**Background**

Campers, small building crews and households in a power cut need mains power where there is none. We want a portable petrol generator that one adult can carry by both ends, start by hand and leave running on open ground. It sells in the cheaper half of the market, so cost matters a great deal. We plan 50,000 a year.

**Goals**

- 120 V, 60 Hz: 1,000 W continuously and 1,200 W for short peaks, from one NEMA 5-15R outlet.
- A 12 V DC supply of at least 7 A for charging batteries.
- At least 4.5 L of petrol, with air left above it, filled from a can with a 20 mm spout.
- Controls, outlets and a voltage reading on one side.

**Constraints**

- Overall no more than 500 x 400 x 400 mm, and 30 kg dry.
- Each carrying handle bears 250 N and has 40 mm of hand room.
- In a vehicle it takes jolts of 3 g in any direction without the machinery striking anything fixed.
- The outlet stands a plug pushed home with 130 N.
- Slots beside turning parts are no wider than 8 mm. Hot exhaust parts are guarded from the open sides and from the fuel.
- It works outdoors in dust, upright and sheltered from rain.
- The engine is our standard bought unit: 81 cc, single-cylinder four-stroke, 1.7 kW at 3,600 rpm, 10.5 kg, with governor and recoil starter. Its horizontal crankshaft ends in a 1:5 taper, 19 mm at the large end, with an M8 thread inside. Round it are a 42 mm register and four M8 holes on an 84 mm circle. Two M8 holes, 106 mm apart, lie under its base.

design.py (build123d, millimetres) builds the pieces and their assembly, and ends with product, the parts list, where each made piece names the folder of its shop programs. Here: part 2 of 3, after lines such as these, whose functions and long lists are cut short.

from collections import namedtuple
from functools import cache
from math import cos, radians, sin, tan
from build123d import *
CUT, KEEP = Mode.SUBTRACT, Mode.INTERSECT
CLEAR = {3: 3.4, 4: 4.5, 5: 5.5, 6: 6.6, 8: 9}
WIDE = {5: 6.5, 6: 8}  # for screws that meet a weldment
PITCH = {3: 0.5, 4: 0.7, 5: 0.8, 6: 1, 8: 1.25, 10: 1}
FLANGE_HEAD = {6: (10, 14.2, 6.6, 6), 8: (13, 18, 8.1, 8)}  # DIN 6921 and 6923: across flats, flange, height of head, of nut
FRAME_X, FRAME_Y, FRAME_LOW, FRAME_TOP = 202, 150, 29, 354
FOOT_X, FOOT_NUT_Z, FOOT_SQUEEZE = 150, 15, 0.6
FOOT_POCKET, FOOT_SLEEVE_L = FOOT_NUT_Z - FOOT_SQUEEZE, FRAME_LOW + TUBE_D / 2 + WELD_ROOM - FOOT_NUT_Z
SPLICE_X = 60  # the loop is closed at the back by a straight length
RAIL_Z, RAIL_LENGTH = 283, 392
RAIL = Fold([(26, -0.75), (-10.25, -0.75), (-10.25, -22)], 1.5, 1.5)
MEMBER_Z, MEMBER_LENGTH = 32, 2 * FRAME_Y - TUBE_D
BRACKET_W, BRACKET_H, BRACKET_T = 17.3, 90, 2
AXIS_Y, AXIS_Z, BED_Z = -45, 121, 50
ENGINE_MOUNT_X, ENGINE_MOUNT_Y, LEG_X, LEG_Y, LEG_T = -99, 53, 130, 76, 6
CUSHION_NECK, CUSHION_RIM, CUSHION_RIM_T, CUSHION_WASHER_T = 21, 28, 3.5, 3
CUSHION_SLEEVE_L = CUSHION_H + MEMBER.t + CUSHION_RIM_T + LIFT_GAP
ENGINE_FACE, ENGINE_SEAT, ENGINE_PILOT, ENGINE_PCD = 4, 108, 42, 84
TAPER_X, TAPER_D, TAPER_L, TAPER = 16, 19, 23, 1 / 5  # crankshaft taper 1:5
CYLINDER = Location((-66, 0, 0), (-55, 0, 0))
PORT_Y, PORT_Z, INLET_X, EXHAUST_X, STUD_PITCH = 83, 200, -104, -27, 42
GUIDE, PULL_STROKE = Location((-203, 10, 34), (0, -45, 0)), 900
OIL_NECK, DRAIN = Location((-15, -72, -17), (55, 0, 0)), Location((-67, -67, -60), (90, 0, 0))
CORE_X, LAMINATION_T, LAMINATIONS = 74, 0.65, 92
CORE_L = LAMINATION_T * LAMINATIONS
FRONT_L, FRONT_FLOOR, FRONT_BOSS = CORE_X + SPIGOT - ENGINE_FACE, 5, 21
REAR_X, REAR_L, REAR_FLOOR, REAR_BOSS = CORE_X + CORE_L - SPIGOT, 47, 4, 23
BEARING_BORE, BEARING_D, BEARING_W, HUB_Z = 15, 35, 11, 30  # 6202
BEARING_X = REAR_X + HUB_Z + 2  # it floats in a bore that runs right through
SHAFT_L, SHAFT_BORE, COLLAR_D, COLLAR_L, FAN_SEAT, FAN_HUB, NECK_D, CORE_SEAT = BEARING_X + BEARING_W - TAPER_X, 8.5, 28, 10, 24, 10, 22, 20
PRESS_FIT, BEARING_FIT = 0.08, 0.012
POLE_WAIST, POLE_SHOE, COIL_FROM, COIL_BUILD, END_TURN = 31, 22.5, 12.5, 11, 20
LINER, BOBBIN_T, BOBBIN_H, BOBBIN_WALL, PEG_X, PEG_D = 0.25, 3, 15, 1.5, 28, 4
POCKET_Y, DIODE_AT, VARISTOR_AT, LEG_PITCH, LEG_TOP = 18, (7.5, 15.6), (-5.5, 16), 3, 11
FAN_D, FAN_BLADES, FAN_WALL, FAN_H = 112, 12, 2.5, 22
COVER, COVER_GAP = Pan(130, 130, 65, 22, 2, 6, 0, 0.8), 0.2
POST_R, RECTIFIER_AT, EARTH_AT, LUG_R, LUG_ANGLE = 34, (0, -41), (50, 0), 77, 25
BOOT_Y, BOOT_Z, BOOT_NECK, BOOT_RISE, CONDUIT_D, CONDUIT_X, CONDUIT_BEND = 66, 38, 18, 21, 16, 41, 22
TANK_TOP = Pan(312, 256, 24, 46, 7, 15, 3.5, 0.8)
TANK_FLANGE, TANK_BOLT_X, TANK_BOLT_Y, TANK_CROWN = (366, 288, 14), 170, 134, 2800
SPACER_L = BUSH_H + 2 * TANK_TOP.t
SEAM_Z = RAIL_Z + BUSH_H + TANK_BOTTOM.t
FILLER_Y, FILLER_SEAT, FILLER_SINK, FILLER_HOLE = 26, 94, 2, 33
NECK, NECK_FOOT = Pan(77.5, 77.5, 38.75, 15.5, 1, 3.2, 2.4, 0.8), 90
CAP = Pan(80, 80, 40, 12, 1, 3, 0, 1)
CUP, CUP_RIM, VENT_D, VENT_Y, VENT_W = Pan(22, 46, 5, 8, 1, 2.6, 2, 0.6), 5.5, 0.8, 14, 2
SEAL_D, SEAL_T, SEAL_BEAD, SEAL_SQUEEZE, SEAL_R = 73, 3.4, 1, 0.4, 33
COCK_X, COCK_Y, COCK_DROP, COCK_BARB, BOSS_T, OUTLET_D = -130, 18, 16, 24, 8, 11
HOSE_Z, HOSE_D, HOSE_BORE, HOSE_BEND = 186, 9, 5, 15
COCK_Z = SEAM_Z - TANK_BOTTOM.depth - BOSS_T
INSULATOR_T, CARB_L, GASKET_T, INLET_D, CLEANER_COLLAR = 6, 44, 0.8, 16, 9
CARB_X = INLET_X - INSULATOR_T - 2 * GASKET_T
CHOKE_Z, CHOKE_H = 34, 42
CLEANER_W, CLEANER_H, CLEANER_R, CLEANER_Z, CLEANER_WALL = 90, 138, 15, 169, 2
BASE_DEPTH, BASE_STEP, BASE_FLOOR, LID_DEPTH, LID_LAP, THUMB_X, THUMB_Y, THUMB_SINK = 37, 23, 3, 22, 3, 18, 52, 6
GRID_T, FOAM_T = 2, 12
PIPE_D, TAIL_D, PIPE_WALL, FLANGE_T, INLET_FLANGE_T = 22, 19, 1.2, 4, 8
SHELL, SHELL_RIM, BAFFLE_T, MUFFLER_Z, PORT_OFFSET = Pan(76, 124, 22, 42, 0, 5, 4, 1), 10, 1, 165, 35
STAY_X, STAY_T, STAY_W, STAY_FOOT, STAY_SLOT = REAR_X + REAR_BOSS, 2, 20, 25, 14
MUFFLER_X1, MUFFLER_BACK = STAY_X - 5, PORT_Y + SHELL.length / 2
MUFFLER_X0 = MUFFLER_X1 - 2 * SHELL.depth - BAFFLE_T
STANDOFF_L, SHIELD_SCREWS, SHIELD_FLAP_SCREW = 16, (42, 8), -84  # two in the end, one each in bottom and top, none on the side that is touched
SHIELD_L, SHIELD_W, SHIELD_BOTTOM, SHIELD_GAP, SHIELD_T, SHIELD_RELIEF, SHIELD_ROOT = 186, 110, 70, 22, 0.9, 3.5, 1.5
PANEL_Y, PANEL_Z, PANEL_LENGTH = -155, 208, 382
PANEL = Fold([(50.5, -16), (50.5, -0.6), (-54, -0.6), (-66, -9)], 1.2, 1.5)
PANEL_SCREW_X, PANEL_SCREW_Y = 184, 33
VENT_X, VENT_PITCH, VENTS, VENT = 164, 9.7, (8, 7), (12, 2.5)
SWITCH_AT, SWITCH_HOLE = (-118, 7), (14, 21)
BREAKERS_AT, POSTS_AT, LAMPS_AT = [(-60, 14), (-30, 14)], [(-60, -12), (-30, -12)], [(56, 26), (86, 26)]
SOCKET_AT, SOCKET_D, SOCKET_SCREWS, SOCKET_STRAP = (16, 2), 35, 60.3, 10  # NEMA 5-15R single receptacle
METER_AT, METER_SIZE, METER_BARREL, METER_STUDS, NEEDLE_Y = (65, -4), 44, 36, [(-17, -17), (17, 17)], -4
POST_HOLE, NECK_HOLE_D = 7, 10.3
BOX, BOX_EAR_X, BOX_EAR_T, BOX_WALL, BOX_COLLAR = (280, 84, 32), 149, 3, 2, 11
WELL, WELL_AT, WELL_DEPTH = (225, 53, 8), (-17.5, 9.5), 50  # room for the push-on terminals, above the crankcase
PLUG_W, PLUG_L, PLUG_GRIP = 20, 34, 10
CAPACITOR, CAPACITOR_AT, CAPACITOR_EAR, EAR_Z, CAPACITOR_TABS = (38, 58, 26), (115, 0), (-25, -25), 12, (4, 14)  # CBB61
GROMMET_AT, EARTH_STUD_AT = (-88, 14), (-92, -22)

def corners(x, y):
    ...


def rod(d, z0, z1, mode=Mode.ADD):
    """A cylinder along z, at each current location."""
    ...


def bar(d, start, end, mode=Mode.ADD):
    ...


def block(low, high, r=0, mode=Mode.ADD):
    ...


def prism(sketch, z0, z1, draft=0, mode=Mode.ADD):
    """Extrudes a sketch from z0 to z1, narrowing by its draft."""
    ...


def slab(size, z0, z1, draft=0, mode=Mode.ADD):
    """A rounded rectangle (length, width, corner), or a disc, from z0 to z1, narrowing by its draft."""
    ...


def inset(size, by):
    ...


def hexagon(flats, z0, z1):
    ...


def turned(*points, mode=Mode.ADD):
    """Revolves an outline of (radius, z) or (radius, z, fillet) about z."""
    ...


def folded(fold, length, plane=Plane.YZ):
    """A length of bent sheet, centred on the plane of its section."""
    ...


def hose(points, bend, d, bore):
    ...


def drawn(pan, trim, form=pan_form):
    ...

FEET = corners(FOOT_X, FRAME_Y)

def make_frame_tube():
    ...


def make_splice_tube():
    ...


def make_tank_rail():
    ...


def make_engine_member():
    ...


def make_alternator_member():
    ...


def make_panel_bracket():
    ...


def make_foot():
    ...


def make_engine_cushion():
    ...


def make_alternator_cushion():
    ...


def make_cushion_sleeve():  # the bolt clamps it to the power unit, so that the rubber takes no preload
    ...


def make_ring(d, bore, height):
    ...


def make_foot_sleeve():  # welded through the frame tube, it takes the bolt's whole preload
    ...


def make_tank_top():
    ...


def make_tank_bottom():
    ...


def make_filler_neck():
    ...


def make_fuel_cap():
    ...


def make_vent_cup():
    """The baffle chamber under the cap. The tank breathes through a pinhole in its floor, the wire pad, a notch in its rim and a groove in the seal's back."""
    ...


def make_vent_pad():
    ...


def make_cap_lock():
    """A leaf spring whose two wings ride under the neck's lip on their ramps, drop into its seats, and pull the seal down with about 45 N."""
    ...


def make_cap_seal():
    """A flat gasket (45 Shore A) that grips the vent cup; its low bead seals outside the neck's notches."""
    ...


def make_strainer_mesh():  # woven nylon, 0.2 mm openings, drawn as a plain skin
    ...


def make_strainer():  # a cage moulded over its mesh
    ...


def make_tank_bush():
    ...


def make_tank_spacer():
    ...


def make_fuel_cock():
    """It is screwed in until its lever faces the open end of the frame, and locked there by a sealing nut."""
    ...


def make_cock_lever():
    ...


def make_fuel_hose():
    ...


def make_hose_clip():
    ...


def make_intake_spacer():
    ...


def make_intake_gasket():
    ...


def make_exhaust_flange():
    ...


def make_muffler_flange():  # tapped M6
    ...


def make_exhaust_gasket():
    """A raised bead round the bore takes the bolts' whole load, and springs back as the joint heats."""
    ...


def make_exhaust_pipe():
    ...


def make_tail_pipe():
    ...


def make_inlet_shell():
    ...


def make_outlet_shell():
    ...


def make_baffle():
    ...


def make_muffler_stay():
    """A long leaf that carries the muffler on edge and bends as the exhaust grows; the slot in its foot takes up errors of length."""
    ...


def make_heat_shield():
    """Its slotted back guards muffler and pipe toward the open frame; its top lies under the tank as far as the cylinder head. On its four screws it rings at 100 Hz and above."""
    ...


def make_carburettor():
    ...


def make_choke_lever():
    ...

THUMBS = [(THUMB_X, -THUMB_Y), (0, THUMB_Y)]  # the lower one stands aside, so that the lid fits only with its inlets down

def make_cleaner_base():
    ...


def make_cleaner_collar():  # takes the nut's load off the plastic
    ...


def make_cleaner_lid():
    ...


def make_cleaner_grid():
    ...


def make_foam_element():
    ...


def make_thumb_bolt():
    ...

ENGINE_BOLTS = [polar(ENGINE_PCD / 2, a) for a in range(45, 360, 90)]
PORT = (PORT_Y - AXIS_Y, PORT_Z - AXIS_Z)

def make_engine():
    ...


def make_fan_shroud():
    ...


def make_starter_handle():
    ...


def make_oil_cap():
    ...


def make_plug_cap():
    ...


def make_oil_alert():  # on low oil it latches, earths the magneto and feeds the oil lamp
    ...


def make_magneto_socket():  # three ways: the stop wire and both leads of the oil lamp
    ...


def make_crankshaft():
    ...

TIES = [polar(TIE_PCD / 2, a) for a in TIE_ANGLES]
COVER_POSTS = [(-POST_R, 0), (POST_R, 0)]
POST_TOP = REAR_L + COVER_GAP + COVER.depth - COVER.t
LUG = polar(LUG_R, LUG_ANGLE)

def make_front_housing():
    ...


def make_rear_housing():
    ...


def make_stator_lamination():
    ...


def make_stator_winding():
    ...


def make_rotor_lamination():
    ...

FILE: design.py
def make_rotor_bobbin():
    """One on each end of the core: its shoulders round the corners for the wire, its cheeks hold the end turns, and its pockets the diodes and varistors."""
    with BuildPart() as p:
        block((-POLE_SHOE - 1, -POLE_WAIST / 2 - LINER, 0), (POLE_SHOE + 1, POLE_WAIST / 2 + LINER, BOBBIN_T))
        fillet(p.edges().filter_by(Axis.X).group_by(Axis.Z)[-1], BOBBIN_T - 0.5)
        with PolarLocations(POLE_SHOE + 1.25, 2):
            slab((2.5, 48, 1), 0, BOBBIN_H, 0.6)  # outer cheeks
        with PolarLocations(COIL_FROM - 1, 2):
            slab((2, 50, 0.8), 0, BOBBIN_H, 0.6)  # inner cheeks
        slab((2 * COIL_FROM - 1, 2 * (POCKET_Y + BOBBIN_WALL + 0.3), 1), 0, BOBBIN_H, 0.6)
        with BuildSketch(mode=Mode.PRIVATE) as pockets:
            Rectangle(2 * COIL_FROM - 4, 2 * POCKET_Y + 0.3)
            Circle(NECK_D / 2 + BOBBIN_WALL, mode=CUT)
            fillet(pockets.vertices(), 1)
        prism(pockets.sketch, BOBBIN_H, BOBBIN_T, 0.6, CUT)
        with PolarLocations(PEG_X, 2):
            slab((9, 10, 2), 0, BOBBIN_T)
            rod(PEG_D - 0.1, -3, 0)
        slab(NECK_D + 0.5, BOBBIN_H, 0, 0.6, CUT)
    return p.part


def make_field_coil():  # wound over both bobbins and a paper liner along the core
    window = (POLE_WAIST + 2 * LINER, CORE_L + 2 * BOBBIN_T, BOBBIN_T - 0.5)
    with BuildPart() as p:
        with BuildSketch(Plane.YZ.offset(COIL_FROM)):
            with Locations((0, CORE_L / 2)):
                RectangleRounded(*inset(window, -COIL_BUILD))
                RectangleRounded(*window, mode=CUT)
        extrude(amount=POLE_SHOE - COIL_FROM)
    return p.part


def legs():
    with GridLocations(LEG_PITCH, 0, 2, 1):
        rod(1, 5, LEG_TOP)


def make_diode():
    with BuildPart() as p:
        rod(4.6, 0, 8)
        legs()
    return p.part


def make_varistor():
    with BuildPart() as p:
        bar(8, (0, -2, 4), (0, 2, 4))
        legs()
    return p.part


CORE_FROM = CORE_X - TAPER_X
SEATS = [(FAN_SEAT + PRESS_FIT, COLLAR_L, FAN_HUB), (CORE_SEAT + PRESS_FIT, CORE_FROM, CORE_L), (BEARING_BORE + BEARING_FIT, SHAFT_L - BEARING_W, BEARING_W)]  # diameter, shoulder, length
SHAFT_OUTSIDE = [(COLLAR_D, COLLAR_L), (SEATS[0][0], COLLAR_L), (SEATS[0][0], COLLAR_L + FAN_HUB + 1), (NECK_D, COLLAR_L + FAN_HUB + 4), (NECK_D, CORE_FROM),
                 (SEATS[1][0], CORE_FROM), (SEATS[1][0], CORE_FROM + CORE_L + 1), (CORE_SEAT - 0.8, CORE_FROM + CORE_L + 3), (CORE_SEAT - 0.8, SHAFT_L - BEARING_W),
                 (SEATS[2][0], SHAFT_L - BEARING_W), (SEATS[2][0], SHAFT_L - 0.5), (BEARING_BORE - 1, SHAFT_L)]  # diameter, z
SOCKET_L, SOCKET_DRILL, CENTRE_D = TAPER_L + 2, 13, 9.5


def make_rotor_shaft():
    with BuildPart() as p:
        turned((0, 0), (COLLAR_D / 2, 0), *[(d / 2, z) for d, z in SHAFT_OUTSIDE], (CENTRE_D / 2, SHAFT_L), (0, SHAFT_L - CENTRE_D / 2 / tan(radians(30))))
        turned((0, 0), (TAPER_D / 2, 0), ((TAPER_D - SOCKET_L * TAPER) / 2, SOCKET_L), (SOCKET_DRILL / 2, SOCKET_L),
               (0, SOCKET_L + SOCKET_DRILL / 2 * tan(radians(20))), mode=CUT)
        rod(SHAFT_BORE, 0, SHAFT_L, CUT)
    return p.part


def make_rotor_fan():
    with BuildPart() as p:
        slab(FAN_D, 0, FAN_WALL, 0.7)
        slab(FAN_SEAT + 7, FAN_WALL, FAN_HUB, 1)
        with PolarLocations(FAN_D / 2 - 14, FAN_BLADES):
            slab((25, 2, 0.9), FAN_WALL, FAN_H, 0.5)
        fillet([e for w in p.faces().filter_by(Plane.XY).sort_by(Axis.Z)[1].inner_wires() for e in w.edges()], 0.7)
        rod(FAN_SEAT, 0, FAN_HUB, CUT)
    return p.part


COVER_SLOTS = [(0, y, length) for y, length in ((-48, 44), (-37, 70), (-26, 86), (-15, 94), (15, 94), (26, 86), (37, 70), (48, 44))]


def make_end_cover():
    with BuildPart() as p:
        drawn(COVER, 2 * COVER.length)
        with BuildSketch():
            for x, y, length in COVER_SLOTS:
                with Locations((x, y)):
                    SlotOverall(length, 5)
            with Locations(*COVER_POSTS):
                Circle(CLEAR[5] / 2)
        extrude(amount=COVER.depth, mode=CUT)
    return p.part


def boot_bores():
    """The upright passage, and the one that takes the conduit."""
    with BuildPart() as upright:
        bar(12, (0, -10, 0), (0, BOOT_RISE + 6.5, 0))
    with BuildPart() as level:
        with Locations((0, BOOT_RISE)):
            rod(CONDUIT_D - 1, -17, -8)
            rod(11, -8, 0)
        add(upright.part, mode=CUT)
    return upright.part, level.part


def make_lead_boot():
    half = BOOT_NECK / 2
    with BuildPart() as p:
        block((-11.5, 0, -17), (11.5, BOOT_RISE + 11.5, half), 3)
        block((-half, -7, -half), (half, 4, half - 0.01), 0.8)
        block((-half - 3, -10, -half - 3), (half + 3, -6, half - 0.02), 1)
        add(boot_bores(), mode=CUT)
    return p.part


CONDUIT_START = Vector(REAR_X + BOOT_Z - 8, AXIS_Y, AXIS_Z + BOOT_Y + BOOT_RISE)
BOX_BACK = PANEL_Y + PANEL.t + WELL_DEPTH
PLUG_AT = (CONDUIT_X, CONDUIT_START.Z - PANEL_Z)


def make_conduit():  # corrugations left off
    turn = CONDUIT_X - CONDUIT_START.X
    with BuildPart() as p:
        hose([(0, 0, 0), (turn, 0, 0), (turn, BOX_BACK + PLUG_L - PLUG_GRIP - AXIS_Y, 0)], CONDUIT_BEND, CONDUIT_D, CONDUIT_D - 3)
    return p.part


def tabs(places, z):
    """Blade terminals that reach 7 down from z."""
    with Locations(*places):
        block((-0.4, -2.4, z - 7), (0.4, 2.4, z))


def make_rectifier():  # GBPC-W case: its wire leads are cropped, and the cores soldered on from the side and sleeved
    with BuildPart() as p:
        slab((28.5, 28.5, 3), 0, 7.5)
        with Locations(*corners(9, 9)):
            rod(1, 7.5, 12.5)
        rod(5.3, 0, 7.5, CUT)
    return p.part


# ---------------------------------------------------------------- panel (its face is z = 0)

PANEL_SCREWS = corners(PANEL_SCREW_X, PANEL_SCREW_Y)
PANEL_HOLES = [*[(at, WIDE[5]) for at in PANEL_SCREWS], *[(at, NECK_HOLE_D) for at in BREAKERS_AT + LAMPS_AT],
               *[(at, POST_HOLE + 0.2) for at in POSTS_AT], (SOCKET_AT, SOCKET_D + 0.4), (METER_AT, METER_BARREL + 1)]
SOCKET_BOLTS = [(SOCKET_AT[0], SOCKET_AT[1] + side * SOCKET_SCREWS / 2) for side in (-1, 1)]
METER_BOLTS = [(METER_AT[0] + x, METER_AT[1] + y) for x, y in METER_STUDS]
PANEL_HOLES += [(at, CLEAR[4]) for at in SOCKET_BOLTS] + [(at, CLEAR[3]) for at in METER_BOLTS]
PANEL_VENTS = [(x, PANEL_SCREW_Y - k * VENT_PITCH) for x, count in zip((-VENT_X, VENT_X), VENTS) for k in range(count)]
BOX_EARS = [(-BOX_EAR_X, 0), (BOX_EAR_X, 0)]
CAPACITOR_BOSS = (CAPACITOR_AT[0] + CAPACITOR_EAR[0], CAPACITOR_AT[1] + CAPACITOR_EAR[1])


def make_panel():
    with BuildPart() as p:
        folded(PANEL, PANEL_LENGTH)
        with BuildSketch():
            for at, d in PANEL_HOLES:
                with Locations(at):
                    Circle(d / 2)
            with Locations(*PANEL_VENTS):
                SlotOverall(*VENT)
            with Locations(SWITCH_AT):
                RectangleRounded(*SWITCH_HOLE, 0.5)
        extrude(amount=-PANEL.t, mode=CUT)
    return p.part


def box_form(skin):
    """All that lies within the box's outside (skin 0) or inside (skin BOX_WALL)."""
    with BuildPart() as p:
        for plan, at, top, depth in (((*BOX[:2], 8), (0, 0), 0, BOX[2]), (WELL, WELL_AT, 4 - BOX[2], WELL_DEPTH)):
            with Locations(at):
                slab(inset(plan, skin), top, skin - depth, 1.5)
            fillet(p.edges().group_by(Axis.Z)[0], 2 + BOX_WALL - skin)
    return p.part


def make_electrical_box():
    floor = BOX_WALL - BOX[2]
    with BuildPart() as p:
        add(box_form(0))
        slab((2 * BOX_EAR_X + 19, 21, 9), 0, -BOX_EAR_T)
        add(box_form(BOX_WALL), mode=CUT)
        with Locations(*BOX_EARS):
            rod(BOX_COLLAR + 0.3, -BOX_EAR_T, 0, CUT)
        with Locations(CAPACITOR_BOSS):
            slab(9, floor, floor + EAR_Z, 1)
            rod(3.3, floor, floor + EAR_Z, CUT)
        with Locations(PLUG_AT):
            slab((PLUG_W + 0.2, PLUG_W + 0.2, 0.5), -WELL_DEPTH, floor, mode=CUT)
        with Locations(GROMMET_AT):
            rod(10, -WELL_DEPTH, floor, CUT)
    return p.part


def make_box_collar():  # takes the nut's load off the plastic
    return make_ring(BOX_COLLAR, WIDE[6], BOX_EAR_T)


def make_loom_socket():  # snaps into the box's back at z = 0; its contacts are left off
    with BuildPart() as p:
        slab((PLUG_W + 4, PLUG_W + 4, 1), -12, 0)
        slab((PLUG_W, PLUG_W, 1), 0, 7)
        slab((6, PLUG_W + 1.2, 0.5), BOX_WALL, 7, 7)  # barbs
        slab((PLUG_W + 0.2, PLUG_W + 0.2, 1), -12, -2, mode=CUT)
        block((-4, -PLUG_W, -8), (4, PLUG_W, -4), mode=CUT)  # windows for the plug's latches
        rod(9, -2, 7, CUT)
    return p.part


def make_loom_plug():  # its back shell clamps the conduit; its contacts are left off
    with BuildPart() as p:
        slab((PLUG_W, PLUG_W, 1), PLUG_GRIP - PLUG_L + 2, -2)
        slab((6, PLUG_W + 1.2, 0.5), -8, -4.5, 10)  # latches
        rod(PLUG_W - 0.5, -PLUG_L, PLUG_GRIP - PLUG_L + 2)
        rod(CONDUIT_D - 0.3, -PLUG_L, PLUG_GRIP - PLUG_L, CUT)
        rod(9, -PLUG_L, 0, CUT)
    return p.part


def make_grommet():
    with BuildPart() as p:
        turned((3.5, -1.5), (6.5, -1.5), (6.5, 0), (5, 0), (5, BOX_WALL), (6, BOX_WALL), (5, BOX_WALL + 1.5), (3.5, BOX_WALL + 1.5))
    return p.part


def make_capacitor():
    x, y, height = CAPACITOR[0] / 2, CAPACITOR[1] / 2, CAPACITOR[2]
    with BuildPart() as p:
        block((-x, -y, 0), (x, y, height), 2)
        with Locations(Location((-x, 0, EAR_Z), (0, 90, 0))):
            tabs([(0, at) for at in CAPACITOR_TABS], 0)
        with Locations(CAPACITOR_EAR):
            block((-5, -4, EAR_Z), (7, 4, EAR_Z + 2.5))
            rod(CLEAR[4], EAR_Z, EAR_Z + 2.5, CUT)
    return p.part


def make_switch():
    w, h = SWITCH_HOLE[0] - 0.2, SWITCH_HOLE[1] - 0.2
    with BuildPart() as p:
        slab((w + 4, h + 4, 1), 0, 2, 15)
        block((-w / 2, -h / 2, -15), (w / 2, h / 2, 0))
        slab((6, h + 1.2, 0.5), -PANEL.t, -6, 7)  # barbs
        tabs([(0, -5), (0, 5)], -15)
        block((-5.5, -9, -6), (5.5, 9, 2), mode=CUT)
        bar(2.05, (-6.5, 0, 0), (6.5, 0, 0), CUT)
    return p.part


def make_switch_rocker():
    with BuildPart() as p:
        with BuildSketch(Plane.YZ):
            Polygon((-8, -2), (8, -2), (8, 2.5), (0, 3), (-7, 5.5), align=None)
        extrude(amount=5.4, both=True)
        bar(2, (-6.4, 0, 0), (6.4, 0, 0))
    return p.part


def make_breaker():
    with BuildPart() as p:
        block((-12, -7, -22), (12, 7, -PANEL.t), 1)
        turned((0, -PANEL.t), (5, -PANEL.t), (5, 8), (4.2, 8), (4.2, 13, 1), (0, 13))
        tabs([(-7, 0), (7, 0)], -22)
    return p.part

def make_breaker_nut():
    with BuildPart() as p:
        turned((5, 0), (10.5, 0), (10.5, 3, 1), (7.2, 3), (6.8, 8, 1), (5, 8))
    return p.part


def make_binding_post():
    with BuildPart() as p:
        turned((0, -12), (2, -12), (2, -PANEL.t), (POST_HOLE / 2, -PANEL.t), (POST_HOLE / 2, 0), (7.5, 0), (7.5, 6, 1), (6.2, 6), (5.8, 20, 1), (3.5, 20), (3.5, 19), (2, 19), (2, 8), (0, 8))
    return p.part


def make_lamp():
    with BuildPart() as p:
        turned((0, -16), (5, -16), (5, 0), (7, 0), (7, 2, 0.8), (5.3, 2), (5, 5), (3.6, 5), (3.6, 9, 2.5), (0, 9))
        tabs([(-2.5, 0), (2.5, 0)], -16)
    return p.part


def make_socket():
    with BuildPart() as p:
        turned((0, -20), (SOCKET_D / 2, -20), (SOCKET_D / 2, 1.5, 0.8), (0, 1.5))
        slab((16, SOCKET_SCREWS + 10, 4), -SOCKET_STRAP, -PANEL.t)
        tabs([(-9, 4), (9, 4), (0, -10)], -20)
        with BuildSketch(Plane.XY.offset(1.5)):  # NEMA 5-15R: blades 12.7 apart, the earth pin 11.9 below
            for x, length in ((-6.35, 8.8), (6.35, 7.2)):
                with Locations((x, 4)):
                    Rectangle(2.2, length)
            with Locations((0, -7.9)):
                Circle(2.7)
                Rectangle(5.4, 2.7, align=(Align.CENTER, Align.MAX))
        extrude(amount=-18, mode=CUT)
        with BuildSketch(Plane.XY.offset(1.5)):
            with Locations((-6.35, -1), (6.35, -1)):
                Trapezoid(9, 3, 45)
        extrude(amount=-0.6, mode=CUT)
        with GridLocations(0, SOCKET_SCREWS, 1, 2):
            rod(4, -SOCKET_STRAP, 0, CUT)
    return p.part


def make_meter():
    with BuildPart() as p:
        slab((METER_SIZE, METER_SIZE, 1), 0, 4)
        slab((METER_SIZE - 3, METER_SIZE - 3, 1), 4, 6)
        rod(METER_BARREL, -18, 0)
        tabs([(-8, 0), (8, 0)], -18)
        with Locations(*METER_STUDS):
            rod(3, -8, 0)
        with Locations((0, NEEDLE_Y)):
            rod(2.05, 0, 6, CUT)
            with PolarLocations(19, 11, 45, 90, endpoint=True):
                block((-1.5, -0.25, 5.7), (1.5, 0.25, 6), mode=CUT)  # scale
    return p.part


def make_meter_glass():
    with BuildPart() as p:
        slab((METER_SIZE, METER_SIZE, 1), -2, 8, 3)
        slab((METER_SIZE - 3, METER_SIZE - 3, 1), -2, 6.5, mode=CUT)
    return p.part


def make_meter_needle():
    with BuildPart() as p:
        rod(2, -5.95, 0.5)
        rod(10, 0.05, 2)
        with Locations(Rot(0, 0, 45)):
            block((-0.5, 0, 1), (0.5, 20, 1.8))
    return p.part


# ---------------------------------------------------------------- standard parts

def make_screw(d, length, head, height):
    """ISO 7045 and ISO 7049: pan head with a cross recess."""
    with BuildPart() as p:
        turned((0, -length), (d / 2, -length), (d / 2, 0), (head / 2, 0), (head / 2, height, 0.55 * height), (0, height))
        with PolarLocations(0, 2, 45, 180):
            block((-0.45 * d, -0.1 * d, 0.4 * height), (0.45 * d, 0.1 * d, height), mode=CUT)
    return p.part


def make_flange_head(d, length=0):
    """A hexagon flange bolt, or without a length its nut."""
    flats, flange, head, nut = FLANGE_HEAD[d]
    height = head if length else nut
    with BuildPart() as p:
        hexagon(flats, 0, height)
        turned((0, 0), (flange / 2, 0), (flange / 2, 1.1), (flats / 2 - 0.5, 2.2), (0, 2.2))
        rod(d, -length, 0) if length else rod(d, 0, height, CUT)
    return p.part


def make_nut(d, flats, height):
    with BuildPart() as p:
        hexagon(flats, 0, height)
        rod(d, 0, height, CUT)
    return p.part


def make_stud(d, length, flange=0):
    with BuildPart() as p:
        rod(d, -length, 0)
        if flange:
            rod(flange, -0.8, 0)
    return p.part


def make_insert():
    with BuildPart() as p:
        rod(6, -8, 0)
        rod(5, -8, 0, CUT)
    return p.part


def make_ring_terminal(d):
    with BuildPart() as p:
        rod(2 * d, 0, 0.8)
        block((0, -2.2, 0), (d + 9, 2.2, 0.8))
        rod(CLEAR[d], 0, 0.8, CUT)
    return p.part


# ---------------------------------------------------------------- places

FLIP, HALF_TURN = Rot(180, 0, 0), Rot(0, 0, 180)
ENGINE = Pos(0, AXIS_Y, AXIS_Z)
MAGNETO, OIL_ALERT = ENGINE * Pos(-68, -36, 62), ENGINE * Pos(-64, -10, 62)
TANK = Pos(0, 0, SEAM_Z)
NECK_Z = SEAM_Z + TANK_TOP.depth - FILLER_SINK
CAP_Z = NECK_Z + NECK.depth + SEAL_T - SEAL_SQUEEZE
CLEANER_X = CARB_X - CARB_L - GASKET_T
TANK_BOLTS = corners(TANK_BOLT_X, TANK_BOLT_Y)
MOUNTS = [(x, AXIS_Y + side * y) for x, y in ((ENGINE_MOUNT_X, ENGINE_MOUNT_Y), (LEG_X, LEG_Y)) for side in (-1, 1)]
STUDS = [(-STUD_PITCH / 2, 0), (STUD_PITCH / 2, 0)]
CORE_END = CORE_X + CORE_L


def on_axis(x, at=(0, 0), y=AXIS_Y, z=AXIS_Z):
    return Location(Plane((x, y, z), (0, 1, 0), (1, 0, 0))) * Pos(*at)


def on_exhaust(x, at=(0, 0), z=PORT_Z):
    return on_axis(x, at, PORT_Y, z)


def on_intake(x, at=(0, 0), z=PORT_Z):
    return Location(Plane((x, PORT_Y, z), (0, -1, 0), (-1, 0, 0))) * Pos(*at)


def on_back(x, y, z):
    return Location(Plane((x, y, z), (1, 0, 0), (0, 1, 0)))


def on_cleaner(height, at=(0, 0)):
    return on_intake(CLEANER_X - height, at, CLEANER_Z)


def on_panel(at=(0, 0), out=0):
    return Location(Plane((0, PANEL_Y, PANEL_Z), (1, 0, 0), (0, -1, 0))) * Pos(*at, out)


BRACKET_BACK = -PANEL.t - BRACKET_T
FRAME_EARTH = on_panel((-PANEL_SCREW_X, 0), BRACKET_BACK)  # also takes the lead of an earth rod

if __name__ == "__main__":
    rail, bracket, foot, bush, spacer = make_tank_rail(), make_panel_bracket(), make_foot(), make_tank_bush(), make_tank_spacer()
    engine_cushion, alternator_cushion, bobbin = make_engine_cushion(), make_alternator_cushion(), make_rotor_bobbin()
    stator_leaf, rotor_leaf, coil, diode, varistor = make_stator_lamination(), make_rotor_lamination(), make_field_coil(), make_diode(), make_varistor()
    flange, gasket, clip, thumb, eyelet = make_exhaust_flange(), make_exhaust_gasket(), make_hose_clip(), make_thumb_bolt(), make_ring_terminal(6)
    breaker, breaker_nut, post, lamp = make_breaker(), make_breaker_nut(), make_binding_post(), make_lamp()
    nut6, nut8, weld_nut, weld_stud = make_flange_head(6), make_flange_head(8), make_nut(6, 11, 5), make_stud(6, 12, 7.5)
    bolt = {size: make_flange_head(*size) for size in ((6, 12), (6, 16), (6, 80), (8, 20), (8, 35), (8, 45), (8, 150))}
    screw = {(d, length): make_screw(d, length, *{4: (8, 3.1), 5: (9.5, 3.7)}[d]) for d, length in ((4, 8), (4, 10), (4, 16), (5, 8), (5, 10))}
    washer5, washer6 = make_ring(10, 5.3, 0.6), make_ring(18, 6.4, 1.6)
    box_floor, well_floor, plug_seat = -PANEL.t - BOX[2] + BOX_WALL, -PANEL.t - WELL_DEPTH + BOX_WALL, on_panel(PLUG_AT, -PANEL.t - WELL_DEPTH)
    cushions, sleeve_ends = ([Pos(*at, z) for at in MOUNTS] for z in (MEMBER_Z, BED_Z - CUSHION_SLEEVE_L))
    pockets = [on_axis(CORE_END + BOBBIN_T) * place for place in (Location(), HALF_TURN)]
    stay, stay_foot = on_axis(STAY_X, LUG), on_back(STAY_X - STAY_FOOT, MUFFLER_BACK, AXIS_Z + LUG[1])
    shield_x = MUFFLER_X1 + STANDOFF_L
    standoffs = [*[on_exhaust(MUFFLER_X1, (0, y), MUFFLER_Z) for y in SHIELD_SCREWS],
                 *[Pos(shield_x + SHIELD_FLAP_SCREW, PORT_Y, MUFFLER_Z) * way * Pos(0, 0, SHELL.width / 2) for way in (FLIP, Location())]]
    shield_seats = [place * Pos(0, 0, STANDOFF_L + SHIELD_T) for place in standoffs]
    assembly = Compound(children=[
        make_frame_tube(),  # Frame tube-1
        on_axis(-SPLICE_X, y=FRAME_Y, z=FRAME_LOW) * make_splice_tube(),  # Splice tube-1
        *[place * Pos(0, -FRAME_Y, RAIL_Z) * rail for place in (Location(), HALF_TURN)],  # Tank rail
        *[Pos(*at, RAIL_Z - RAIL.t) * FLIP * weld_nut for at in TANK_BOLTS],  # Rail nut
        Pos(ENGINE_MOUNT_X, 0, MEMBER_Z) * Rot(0, 0, 90) * make_engine_member(),  # Engine cross member-1
        Pos(LEG_X, 0, MEMBER_Z) * Rot(0, 0, 90) * make_alternator_member(),  # Alternator cross member-1
        *[on_panel((x, 0), BRACKET_BACK) * bracket for x in (-PANEL_SCREW_X, PANEL_SCREW_X)],  # Panel bracket
        *[on_panel(at, BRACKET_BACK) * FLIP * make_nut(5, 10, 4) for at in PANEL_SCREWS],  # Bracket nut
        FRAME_EARTH * weld_stud,  # Frame earth stud-1
        *[place * FLIP * make_ring(15, 8.4, 0.8) for place in (FRAME_EARTH, on_panel(EARTH_STUD_AT, -PANEL.t))],  # Stud washer
        FRAME_EARTH * Pos(0, 0, -0.8) * FLIP * eyelet,  # Frame earth lug-1
        FRAME_EARTH * Pos(0, 0, -1.6) * FLIP * nut6,  # Frame earth nut-1
        *[Pos(*at) * foot for at in FEET],  # Foot
        *[Pos(*at, FOOT_NUT_Z + FOOT_SLEEVE_L) * bolt[8, 35] for at in FEET],  # Foot bolt
        *[Pos(*at, FOOT_NUT_Z) * make_foot_sleeve() for at in FEET],  # Foot sleeve
        *[Pos(*at, FOOT_NUT_Z) * FLIP * nut8 for at in FEET],  # Foot nut
        *[place * engine_cushion for place in cushions[:2]],  # Engine cushion
        *[place * alternator_cushion for place in cushions[2:]],  # Alternator cushion
        *[place * make_cushion_sleeve() for place in sleeve_ends],  # Cushion sleeve
        *[place * FLIP * make_ring(CUSHION_RIM, CLEAR[8], CUSHION_WASHER_T) for place in sleeve_ends],  # Cushion washer
        *[place * FLIP * Pos(0, 0, CUSHION_WASHER_T) * bolt[8, 45] for place in sleeve_ends],  # Cushion bolt
        *[Pos(*at, BED_Z + LEG_T) * nut8 for at in MOUNTS[2:]],  # Leg nut

        ENGINE * make_engine(),  # Engine-1
        ENGINE * make_fan_shroud(),  # Engine shroud-1
        ENGINE * GUIDE * make_starter_handle(),  # Starter handle-1
        ENGINE * OIL_NECK * make_oil_cap(),  # Oil cap-1
        ENGINE * CYLINDER * Pos(0, 36, 146) * Rot(-90, 0, 0) * make_plug_cap(),  # Spark plug cap-1
        MAGNETO * make_magneto_socket(),  # Magneto socket-1
        OIL_ALERT * make_oil_alert(),  # Oil alert unit-1
        on_axis(0) * make_crankshaft(),  # Crankshaft-1

        on_axis(ENGINE_FACE) * make_front_housing(),  # Front housing-1
        *[on_axis(ENGINE_FACE + FRONT_FLOOR, at) * bolt[8, 20] for at in ENGINE_BOLTS],  # Housing bolt
        on_axis(TAPER_X) * make_rotor_shaft(),  # Rotor shaft-1
        on_axis(TAPER_X + COLLAR_L) * make_rotor_fan(),  # Rotor fan-1
        *[on_axis(CORE_X + k * LAMINATION_T) * rotor_leaf for k in range(LAMINATIONS)],  # Rotor lamination
        *[place * bobbin for place in (on_axis(CORE_X) * FLIP, on_axis(CORE_END))],  # Rotor bobbin
        *[on_axis(CORE_X) * place * coil for place in (Location(), HALF_TURN)],  # Field coil
        *[place * Pos(*DIODE_AT) * diode for place in pockets],  # Diode
        *[place * Pos(*VARISTOR_AT) * varistor for place in pockets],  # Varistor
        on_axis(BEARING_X) * make_ring(21.4, BEARING_BORE, BEARING_W),  # Bearing inner ring-1
        on_axis(BEARING_X) * make_ring(BEARING_D, 21.9, BEARING_W),  # Bearing outer ring-1
        on_axis(TAPER_X + SHAFT_L) * bolt[8, 150],  # Rotor bolt-1
        *[on_axis(CORE_X + k * LAMINATION_T) * stator_leaf for k in range(LAMINATIONS)],  # Stator lamination
        on_axis(CORE_X) * make_stator_winding(),  # Stator winding-1
        on_axis(REAR_X) * make_rear_housing(),  # Rear housing-1
        *[on_axis(REAR_X + REAR_BOSS, at) * bolt[6, 80] for at in TIES],  # Stator bolt
        on_axis(REAR_X + REAR_L, RECTIFIER_AT) * make_rectifier(),  # Rectifier-1
        on_axis(REAR_X + REAR_L + 7.5, RECTIFIER_AT) * screw[4, 16],  # Rectifier screw-1
        on_axis(REAR_X + REAR_L, EARTH_AT) * Rot(0, 0, 90) * make_ring_terminal(4),  # Alternator earth lug-1
        on_axis(REAR_X + REAR_L + 0.8, EARTH_AT) * make_ring(8, 4.3, 0.5),  # Earth lock washer-1
        on_axis(REAR_X + REAR_L + 1.3, EARTH_AT) * screw[4, 8],  # Earth screw-1
        on_axis(REAR_X + BOOT_Z, (0, BOOT_Y)) * make_lead_boot(),  # Lead boot-1
        on_axis(REAR_X + REAR_L + COVER_GAP) * make_end_cover(),  # End cover-1
        *[on_axis(REAR_X + POST_TOP + COVER.t, at) * washer5 for at in COVER_POSTS],  # Cover washer
        *[on_axis(REAR_X + POST_TOP + COVER.t + 0.6, at) * screw[5, 10] for at in COVER_POSTS],  # Cover screw
        Pos(CONDUIT_START) * make_conduit(),  # Conduit-1
        plug_seat * make_loom_plug(),  # Loom plug-1

        *[on_intake(INLET_X - 63, at) * make_stud(6, 75) for at in STUDS],  # Intake stud
        on_intake(INLET_X - GASKET_T) * make_intake_spacer(),  # Intake spacer-1
        on_intake(CARB_X) * make_carburettor(),  # Carburettor-1
        on_intake(CARB_X - CHOKE_Z) * Rot(-90, 0, 0) * Rot(0, 0, 90) * make_choke_lever(),  # Choke lever-1
        *[on_intake(x) * make_intake_gasket() for x in (INLET_X, CARB_X + GASKET_T, CARB_X - CARB_L)],  # Intake gasket
        on_cleaner(0) * make_cleaner_base(),  # Air cleaner base-1
        *[on_intake(CLEANER_X, at) * make_cleaner_collar() for at in STUDS],  # Cleaner collar
        *[on_intake(CLEANER_X - BASE_FLOOR, at) * nut6 for at in STUDS],  # Intake nut
        *[on_cleaner(BASE_DEPTH, at) * make_insert() for at in THUMBS],  # Cleaner insert
        on_cleaner(BASE_STEP) * make_cleaner_grid(),  # Air cleaner grid-1
        on_cleaner(BASE_STEP + GRID_T) * make_foam_element(),  # Foam element-1
        on_cleaner(BASE_DEPTH - LID_LAP) * make_cleaner_lid(),  # Air cleaner lid-1
        *[on_cleaner(BASE_DEPTH - LID_LAP + LID_DEPTH - sink, at) * thumb for at, sink in zip(THUMBS, (0, THUMB_SINK))],  # Thumb bolt

        *[on_exhaust(EXHAUST_X + 13, at) * make_stud(6, 25) for at in STUDS],  # Exhaust stud
        *[on_exhaust(x) * gasket for x in (EXHAUST_X, MUFFLER_X0 - INLET_FLANGE_T - GASKET_T)],  # Exhaust gasket
        *[on_exhaust(x) * flange for x in (EXHAUST_X + GASKET_T, MUFFLER_X0 - INLET_FLANGE_T - GASKET_T - FLANGE_T)],  # Exhaust flange
        on_exhaust(EXHAUST_X + GASKET_T) * make_exhaust_pipe(),  # Exhaust pipe-1
        *[on_exhaust(EXHAUST_X + GASKET_T + FLANGE_T, at) * nut6 for at in STUDS],  # Exhaust nut
        on_exhaust(MUFFLER_X0 - INLET_FLANGE_T) * make_muffler_flange(),  # Muffler flange-1
        *[on_exhaust(MUFFLER_X0 - INLET_FLANGE_T - GASKET_T - FLANGE_T, at) * FLIP * bolt[6, 12] for at in STUDS],  # Muffler bolt
        on_intake(MUFFLER_X0 + SHELL.depth, z=MUFFLER_Z) * make_inlet_shell(),  # Muffler inlet shell-1
        on_exhaust(MUFFLER_X0 + SHELL.depth, z=MUFFLER_Z) * make_baffle(),  # Muffler baffle-1
        on_exhaust(MUFFLER_X1 - SHELL.depth, z=MUFFLER_Z) * HALF_TURN * make_outlet_shell(),  # Muffler outlet shell-1
        on_exhaust(MUFFLER_X1 - 15, z=MUFFLER_Z - PORT_OFFSET) * make_tail_pipe(),  # Tail pipe-1
        stay * make_muffler_stay(),  # Muffler stay-1

        stay * Pos(0, 0, STAY_T) * bolt[6, 12],  # Stay bolt-1
        stay_foot * FLIP * weld_stud,  # Stay stud-1
        stay_foot * Pos(0, 0, STAY_T) * nut6,  # Stay nut-1
        *[place * make_ring(10, 5, STANDOFF_L) for place in standoffs],  # Shield nut
        on_back(shield_x, MUFFLER_BACK + SHIELD_GAP + SHIELD_T, MUFFLER_Z) * FLIP * make_heat_shield(),  # Heat shield-1
        *[seat * washer5 for seat in shield_seats],  # Shield washer
        *[seat * Pos(0, 0, 0.6) * screw[5, 8] for seat in shield_seats],  # Shield screw

        TANK * make_tank_top(),  # Tank top-1
        TANK * FLIP * make_tank_bottom(),  # Tank bottom-1
        Pos(0, FILLER_Y, NECK_Z) * make_filler_neck(),  # Filler neck-1
        Pos(0, FILLER_Y, NECK_Z) * make_strainer(),  # Strainer-1
        Pos(0, FILLER_Y, NECK_Z) * make_strainer_mesh(),  # Strainer mesh-1
        Pos(0, FILLER_Y, CAP_Z + CAP.t - CAP.depth) * make_fuel_cap(),  # Fuel cap-1
        Pos(0, FILLER_Y, CAP_Z) * FLIP * make_vent_cup(),  # Vent cup-1
        Pos(0, FILLER_Y, CAP_Z + CUP.t - CUP.depth) * make_vent_pad(),  # Vent pad-1
        Pos(0, FILLER_Y, CAP_Z) * make_cap_lock(),  # Cap lock-1
        Pos(0, FILLER_Y, CAP_Z - SEAL_T) * make_cap_seal(),  # Cap seal-1
        *[Pos(*at, RAIL_Z) * bush for at in TANK_BOLTS],  # Tank bush
        *[Pos(*at, RAIL_Z) * spacer for at in TANK_BOLTS],  # Tank spacer
        *[Pos(*at, RAIL_Z + SPACER_L) * washer6 for at in TANK_BOLTS],  # Tank washer
        *[Pos(*at, RAIL_Z + SPACER_L + 1.6) * bolt[6, 16] for at in TANK_BOLTS],  # Tank bolt
        Pos(COCK_X, COCK_Y, COCK_Z) * make_nut(10, 17, BOSS_T),  # Outlet nut-1
        Pos(COCK_X, COCK_Y, COCK_Z) * make_fuel_cock(),  # Fuel cock-1
        Pos(COCK_X, COCK_Y, COCK_Z) * FLIP * make_nut(10, 17, 5),  # Cock nut-1
        Pos(COCK_X, COCK_Y, COCK_Z - COCK_DROP) * make_cock_lever(),  # Fuel cock lever-1
        Pos(COCK_X, COCK_Y, HOSE_Z) * make_fuel_hose(),  # Fuel hose-1
        *[place * clip for place in (Pos(COCK_X, COCK_Y, COCK_Z - COCK_BARB - 9), Pos(COCK_X, PORT_Y - 30, HOSE_Z) * Rot(-90, 0, 0))],  # Hose clip

        on_panel() * make_panel(),  # Panel-1
        *[on_panel(at) * screw[5, 8] for at in PANEL_SCREWS],  # Panel screw
        *[on_panel(at, -PANEL.t) * weld_stud for at in (*BOX_EARS, EARTH_STUD_AT)],  # Panel stud
        on_panel(EARTH_STUD_AT, -PANEL.t - 0.8) * FLIP * eyelet,  # Panel earth lug-1
        *[on_panel(at, -PANEL.t - z) * FLIP * nut6 for at, z in zip((*BOX_EARS, EARTH_STUD_AT), (BOX_EAR_T, BOX_EAR_T, 1.6))],  # Stud nut
        on_panel(SWITCH_AT) * make_switch(),  # Engine switch-1
        on_panel(SWITCH_AT) * make_switch_rocker(),  # Switch rocker-1
        on_panel(BREAKERS_AT[0]) * breaker,  # DC breaker-1
        on_panel(BREAKERS_AT[1]) * breaker,  # AC breaker-1
        *[on_panel(at) * breaker_nut for at in BREAKERS_AT],  # Breaker nut
        on_panel(POSTS_AT[0]) * post,  # Minus post-1
        on_panel(POSTS_AT[1]) * post,  # Plus post-1
        *[on_panel(at, -PANEL.t) * FLIP * make_ring(9, 4.3, 0.8) for at in POSTS_AT],  # Post washer
        *[on_panel(at, -PANEL.t - 0.8) * FLIP * make_nut(4, 7, 5) for at in POSTS_AT],  # Post nut
        on_panel(SOCKET_AT) * make_socket(),  # Socket-1
        *[on_panel(at) * screw[4, 10] for at in SOCKET_BOLTS],  # Socket screw
        on_panel(LAMPS_AT[0]) * lamp,  # Pilot lamp-1
        on_panel(LAMPS_AT[1]) * lamp,  # Oil lamp-1
        *[on_panel(at, -PANEL.t) * FLIP * make_nut(10, 16, 5) for at in LAMPS_AT],  # Lamp nut
        on_panel(METER_AT) * make_meter(),  # Voltmeter-1
        on_panel(METER_AT, 6) * make_meter_glass(),  # Voltmeter cover-1
        on_panel(METER_AT, 6) * Pos(0, NEEDLE_Y) * make_meter_needle(),  # Voltmeter needle-1
        *[on_panel(at, -PANEL.t) * FLIP * make_nut(3, 5.5, 4) for at in METER_BOLTS],  # Meter nut
        on_panel(out=-PANEL.t) * make_electrical_box(),  # Electrical box-1
        *[on_panel(at, -PANEL.t - BOX_EAR_T) * make_box_collar() for at in BOX_EARS],  # Box collar
        plug_seat * make_loom_socket(),  # Loom socket-1
        on_panel(GROMMET_AT, well_floor - BOX_WALL) * make_grommet(),  # Grommet-1
        on_panel(CAPACITOR_AT, box_floor) * make_capacitor(),  # Capacitor-1
        on_panel(CAPACITOR_BOSS, box_floor + EAR_Z + 2.5) * make_screw(4.2, 13, 8, 3.5),  # Capacitor screw-1
    ])

    def made(name, material, finish, **more):
        return {name: {"folder": name.lower().replace(" ", "_"), "material": material, "finish": finish, **more}}

    def bought(name, what, finish=None, material=None, **more):
        return {name: {"bought": what, **({"finish": finish, "material": material} if finish else {}), **more}}

    def thread(male, d, z0, z1, at=(0, 0)):
        return {"male": male, "d": d, "pitch": PITCH[d], "from": [*at, z0], "to": [*at, z1]}

    def flange_bolt(name, d, length):
        return bought(name, f"serrated flange bolt DIN 6921 M{d}x{length} 8.8", ZINC, "steel", threads=[thread(True, d, 0, -length)])

    def nut(name, what, d, height):
        return bought(name, what, ZINC, "steel", threads=[thread(False, d, 0, height)])

    def copies(name, count, first=1):
        return [f"{name}-{k}" for k in range(first, first + count)]

    def put(names, way, travel, **more):
        return {"put": names if isinstance(names, list) else [names], "from": list(way), "travel": travel, **more}

    def first(*names):
        return {"put": list(names)}

    def group(name, *steps):
        return {"group": name, "steps": list(steps)}

    def hinge(name, at, axis, span=None, **more):
        return {"name": name, "type": "hinge", "on": "frame", "moves": name, "at": list(at), "axis": list(axis), **({"range": span} if span else {}), **more}

    STEEL, SHEET, ALLOY, ZINC = "mild steel S235", "steel DC01", "aluminium A380", "zinc steel"
    BLACK, CHARCOAL, PLASTIC, RUBBER = "black paint", "#38363a paint", "black plastic", "black rubber"
    UP, DOWN, RIGHT, LEFT, BACK, FRONT = (0, 0, 1), (0, 0, -1), (1, 0, 0), (-1, 0, 0), (0, 1, 0), (0, -1, 0)
    MOTOR = "four-stroke petrol engine 81 cc, 1.7 kW, 3600 rpm, with governor, magneto, low-oil switch, oil alert unit and recoil starter"
    CARB, COCK, SWITCH, METER = "float carburettor 15 mm with choke", "fuel cock M10x1 with 0.15 mm gauze finger", "rocker switch 250 V 6 A, snap-in", "panel voltmeter 0-150 V AC"
    WIRE = "enamelled copper wire, class H, on insulating paper, varnished"
    STATOR, ROTOR = copies("Stator lamination", LAMINATIONS), copies("Rotor lamination", LAMINATIONS)
    CUSHIONS = [*copies("Engine cushion", 2), *copies("Alternator cushion", 2)]
    PULL = GUIDE.z_axis.direction

    engine_threads = [{"male": False, "d": d, "pitch": PITCH[d], "from": a, "to": b} for d, a, b in (
        *[(8, (ENGINE_FACE, *at), (ENGINE_FACE - 19, *at)) for at in ENGINE_BOLTS],
        *[(8, (ENGINE_MOUNT_X, y, BED_Z - AXIS_Z), (ENGINE_MOUNT_X, y, BED_Z - AXIS_Z + 19)) for y in (-ENGINE_MOUNT_Y, ENGINE_MOUNT_Y)],
        *[(6, (x, PORT[0] + y, PORT[1]), (x + depth, PORT[0] + y, PORT[1])) for x, depth in ((INLET_X, 14), (EXHAUST_X, -14)) for y, _ in STUDS])]

    pieces = {
        **made("Frame tube", STEEL, BLACK), **made("Splice tube", STEEL, BLACK), **made("Tank rail", SHEET, BLACK), **made("Panel bracket", SHEET, BLACK),
        **made("Engine cross member", "structural steel S355", BLACK), **made("Alternator cross member", "structural steel S355", BLACK),
        **made("Foot", "rubber NR", RUBBER), **made("Foot sleeve", STEEL, BLACK),
        **made("Engine cushion", "rubber NR", RUBBER), **made("Alternator cushion", "rubber NR", RUBBER), **made("Cushion sleeve", STEEL, ZINC),
        **made("Front housing", ALLOY, "aluminium"), **made("Rear housing", ALLOY, "aluminium"), **made("End cover", SHEET, BLACK),
        **made("Rotor shaft", "steel C45", "steel"), **made("Rotor fan", "PA6-GF30", PLASTIC), **made("Rotor bobbin", "PA6-GF30", PLASTIC), **made("Lead boot", "rubber EPDM", RUBBER),
        **made("Rotor lamination", "electrical steel M800-65A", "steel"), **made("Stator lamination", "electrical steel M800-65A", "steel"),
        **made("Intake spacer", "bakelite", "brown plastic"), **made("Intake gasket", "card", "grey card"),
        **made("Air cleaner base", "PP", PLASTIC), **made("Air cleaner lid", "PP", PLASTIC), **made("Air cleaner grid", "PP", PLASTIC),
        **made("Foam element", "foam", "yellow foam"), **made("Cleaner collar", STEEL, ZINC),
        **made("Exhaust gasket", "stainless steel 304", "stainless steel"), **made("Exhaust flange", STEEL, BLACK), **made("Exhaust pipe", STEEL, BLACK),
        **made("Muffler flange", STEEL, BLACK), **made("Muffler inlet shell", SHEET, BLACK), **made("Muffler outlet shell", SHEET, BLACK),
        **made("Muffler baffle", SHEET, BLACK), **made("Tail pipe", STEEL, BLACK), **made("Muffler stay", STEEL, BLACK), **made("Heat shield", SHEET, BLACK),
        **made("Tank top", SHEET, CHARCOAL), **made("Tank bottom", SHEET, CHARCOAL), **made("Filler neck", SHEET, CHARCOAL),
        **made("Fuel cap", "galvanised steel DX51D", ZINC), **made("Vent cup", "galvanised steel DX51D", ZINC),
        **made("Cap lock", "stainless spring steel 301", "stainless steel", flexible=True), **made("Cap seal", "rubber NBR", RUBBER),
        **made("Strainer", "PA6", "white plastic"), **made("Tank bush", "rubber NBR", RUBBER), **made("Tank spacer", STEEL, ZINC),
        **made("Panel", SHEET, CHARCOAL), **made("Electrical box", "PC-ABS V0", PLASTIC), **made("Box collar", STEEL, ZINC),

        **bought("Engine", MOTOR, "aluminium", "aluminium", grams=7800, threads=engine_threads),
        **bought("Engine shroud", MOTOR, CHARCOAL, "steel", grams=2300), **bought("Starter handle", MOTOR, PLASTIC, "PP", grams=30),
        **bought("Oil cap", MOTOR, "grey plastic", "PA6", grams=12), **bought("Spark plug cap", MOTOR, RUBBER, "silicone", grams=50),
        **bought("Magneto socket", MOTOR, "white plastic", "PA66", grams=4), **bought("Oil alert unit", MOTOR, PLASTIC, "PBT", grams=20),
        **bought("Crankshaft", MOTOR, "steel", "steel", grams=290, threads=[thread(False, 8, TAPER_X + TAPER_L, TAPER_X + TAPER_L - 26)]),
        **bought("Carburettor", CARB, "aluminium", "aluminium", grams=220), **bought("Choke lever", CARB, PLASTIC, "acetal", grams=8),
        **bought("Fuel cock", COCK, "zinc", "zinc", grams=25, threads=[thread(True, 10, -8, 10)]), **bought("Fuel cock lever", COCK, PLASTIC, "acetal", grams=5),
        **bought("Strainer mesh", "nylon filter mesh 0.2 mm", "white plastic", "PA66", grams=0.5), **bought("Vent pad", "open knitted wire pad", "stainless steel", "stainless steel", grams=6),
        **bought("Fuel hose", "NBR fuel hose 5 x 9", RUBBER, "rubber NBR", flexible=True, tube=HOSE_D),
        **bought("Hose clip", "spring band hose clip 9", ZINC, "spring steel", flexible=True),
        **bought("Conduit", "flexible conduit 16", PLASTIC, "PP", flexible=True), **bought("Grommet", "grommet for a 10 mm hole", RUBBER, "rubber"),
        **bought("Loom socket", "9-way panel-mount locking connector 250 V 15 A, socket", "white plastic", "PA66", grams=12),
        **bought("Loom plug", "9-way locking connector 250 V 15 A, plug with conduit clamp", "white plastic", "PA66", grams=14),
        # The wire is bought, and the windings are wound from it in place
        **bought("Stator winding", f"main, auxiliary and DC windings of {WIRE}", "copper", "copper", grams=1550),
        **bought("Field coil", f"coil of {WIRE}", "copper", "copper", grams=180),
        **bought("Diode", "rectifier diode 3 A 1000 V", PLASTIC, "epoxy", grams=1), **bought("Varistor", "varistor 470 V", "blue plastic", "epoxy", grams=1),
        **bought("Rectifier", "bridge rectifier GBPC2502W 25 A 200 V, 28.5 mm square, wire leads", PLASTIC, "epoxy", grams=20),
        **bought("Capacitor", "film capacitor CBB61 12 uF 450 V", PLASTIC, "PBT", grams=70),
        **bought("Bearing inner ring", "BEARING 6202"), **bought("Bearing outer ring", "BEARING 6202"),
        **bought("Engine switch", SWITCH, PLASTIC, "PA6", grams=6), **bought("Switch rocker", SWITCH, "grey plastic", "PA6", grams=1),
        **bought("DC breaker", "push-to-reset thermal circuit breaker 10 A 32 V", PLASTIC, "bakelite", grams=15, threads=[thread(True, 10, 0, 8)]),
        **bought("AC breaker", "push-to-reset thermal circuit breaker 10 A 250 V", PLASTIC, "bakelite", grams=15, threads=[thread(True, 10, 0, 8)]),
        **bought("Minus post", "insulated binding post M4 15 A", PLASTIC, "bakelite", grams=9, threads=[thread(True, 4, -PANEL.t, -12)]),
        **bought("Plus post", "insulated binding post M4 15 A", "#a8281e plastic", "bakelite", grams=9, threads=[thread(True, 4, -PANEL.t, -12)]),
        **bought("Socket", "NEMA 5-15R socket 125 V 15 A", PLASTIC, "PA6", grams=40, threads=[thread(False, 4, -PANEL.t, -SOCKET_STRAP, (0, y)) for y in (-SOCKET_SCREWS / 2, SOCKET_SCREWS / 2)]),
        **bought("Pilot lamp", "neon indicator lamp M10x1 120 V 0.2 W", "green plastic", "PC", grams=5, threads=[thread(True, 10, 0, -16)]),
        **bought("Oil lamp", "indicator lamp M10x1 for magneto supply 0.1 W", "red plastic", "PC", grams=5, threads=[thread(True, 10, 0, -16)]),
        **bought("Voltmeter", METER, "white plastic", "ABS", grams=45, threads=[thread(True, 3, 0, -8, at) for at in METER_STUDS]),
        **bought("Voltmeter cover", METER, "clear", "PC", grams=5), **bought("Voltmeter needle", METER, PLASTIC, "aluminium", grams=0.2),
        **bought("Panel earth lug", "ring terminal M6", "tin", "copper"), **bought("Frame earth lug", "ring terminal M6", "tin", "copper"),
        **bought("Alternator earth lug", "ring terminal M4", "tin", "copper"),

        **flange_bolt("Foot bolt", 8, 35), **flange_bolt("Cushion bolt", 8, 45), **flange_bolt("Housing bolt", 8, 20), **flange_bolt("Rotor bolt", 8, 150),
        **flange_bolt("Stator bolt", 6, 80), **flange_bolt("Muffler bolt", 6, 12), **flange_bolt("Stay bolt", 6, 12), **flange_bolt("Tank bolt", 6, 16),
        **{k: v for name, d in (("Foot nut", 8), ("Leg nut", 8), ("Intake nut", 6), ("Exhaust nut", 6), ("Stay nut", 6), ("Stud nut", 6), ("Frame earth nut", 6))
           for k, v in nut(name, f"serrated flange lock nut DIN 6923 M{d}", d, FLANGE_HEAD[d][3]).items()},
        **nut("Rail nut", "hexagon weld nut M6, no pilot", 6, 5), **nut("Bracket nut", "hexagon weld nut M5, no pilot", 5, 4),
        **nut("Outlet nut", "hexagon weld boss M10x1", 10, BOSS_T), **nut("Cock nut", "sealing lock nut M10x1 with NBR ring", 10, 5),
        **nut("Shield nut", f"round weld spacer M5 x {STANDOFF_L}", 5, STANDOFF_L),
        **{k: v for name in ("Panel stud", "Frame earth stud", "Stay stud")
           for k, v in bought(name, "weld stud ISO 13918 M6x12", "steel", "steel", threads=[thread(True, 6, -0.8, -12)]).items()},
        **bought("Thumb bolt", "wing thumb bolt M5x25", PLASTIC, "steel", threads=[thread(True, 5, 0, -25)]),
        **bought("Tank washer", "large washer ISO 7093 M6", ZINC, "steel"), **bought("Cushion washer", "extra large washer ISO 7094 M8", ZINC, "steel"),
        **bought("Earth lock washer", "toothed lock washer DIN 6797 M4", ZINC, "spring steel"), **bought("Shield washer", "toothed lock washer DIN 6797 M5", ZINC, "spring steel"),
        **bought("Cover washer", "toothed lock washer DIN 6797 M5", ZINC, "spring steel"),  # bites through the coat and earths the cover
        **bought("Stud washer", "toothed lock washer DIN 6797 M8", ZINC, "spring steel"),  # lies round the stud's flange and carries the lug
        **bought("Intake stud", "ROD M6x75"), **bought("Exhaust stud", "ROD M6x25"), **bought("Cleaner insert", "INSERT M5x8"),
        **bought("Shield screw", "ISO7045 M5x8"), **bought("Cover screw", "ISO7045 M5x10"), **bought("Earth screw", "ISO7045 M4x8"),
        **bought("Capacitor screw", "TAPPING 4.2x13"), **bought("Post washer", "NYLON M4"), **bought("Post nut", "ISO10511 M4"), **bought("Meter nut", "ISO10511 M3"),

        # These five go on with thread locker
        **bought("Panel screw", "ISO7045 M5x8"), **bought("Socket screw", "ISO7045 M4x10"), **bought("Rectifier screw", "ISO7045 M4x16"),
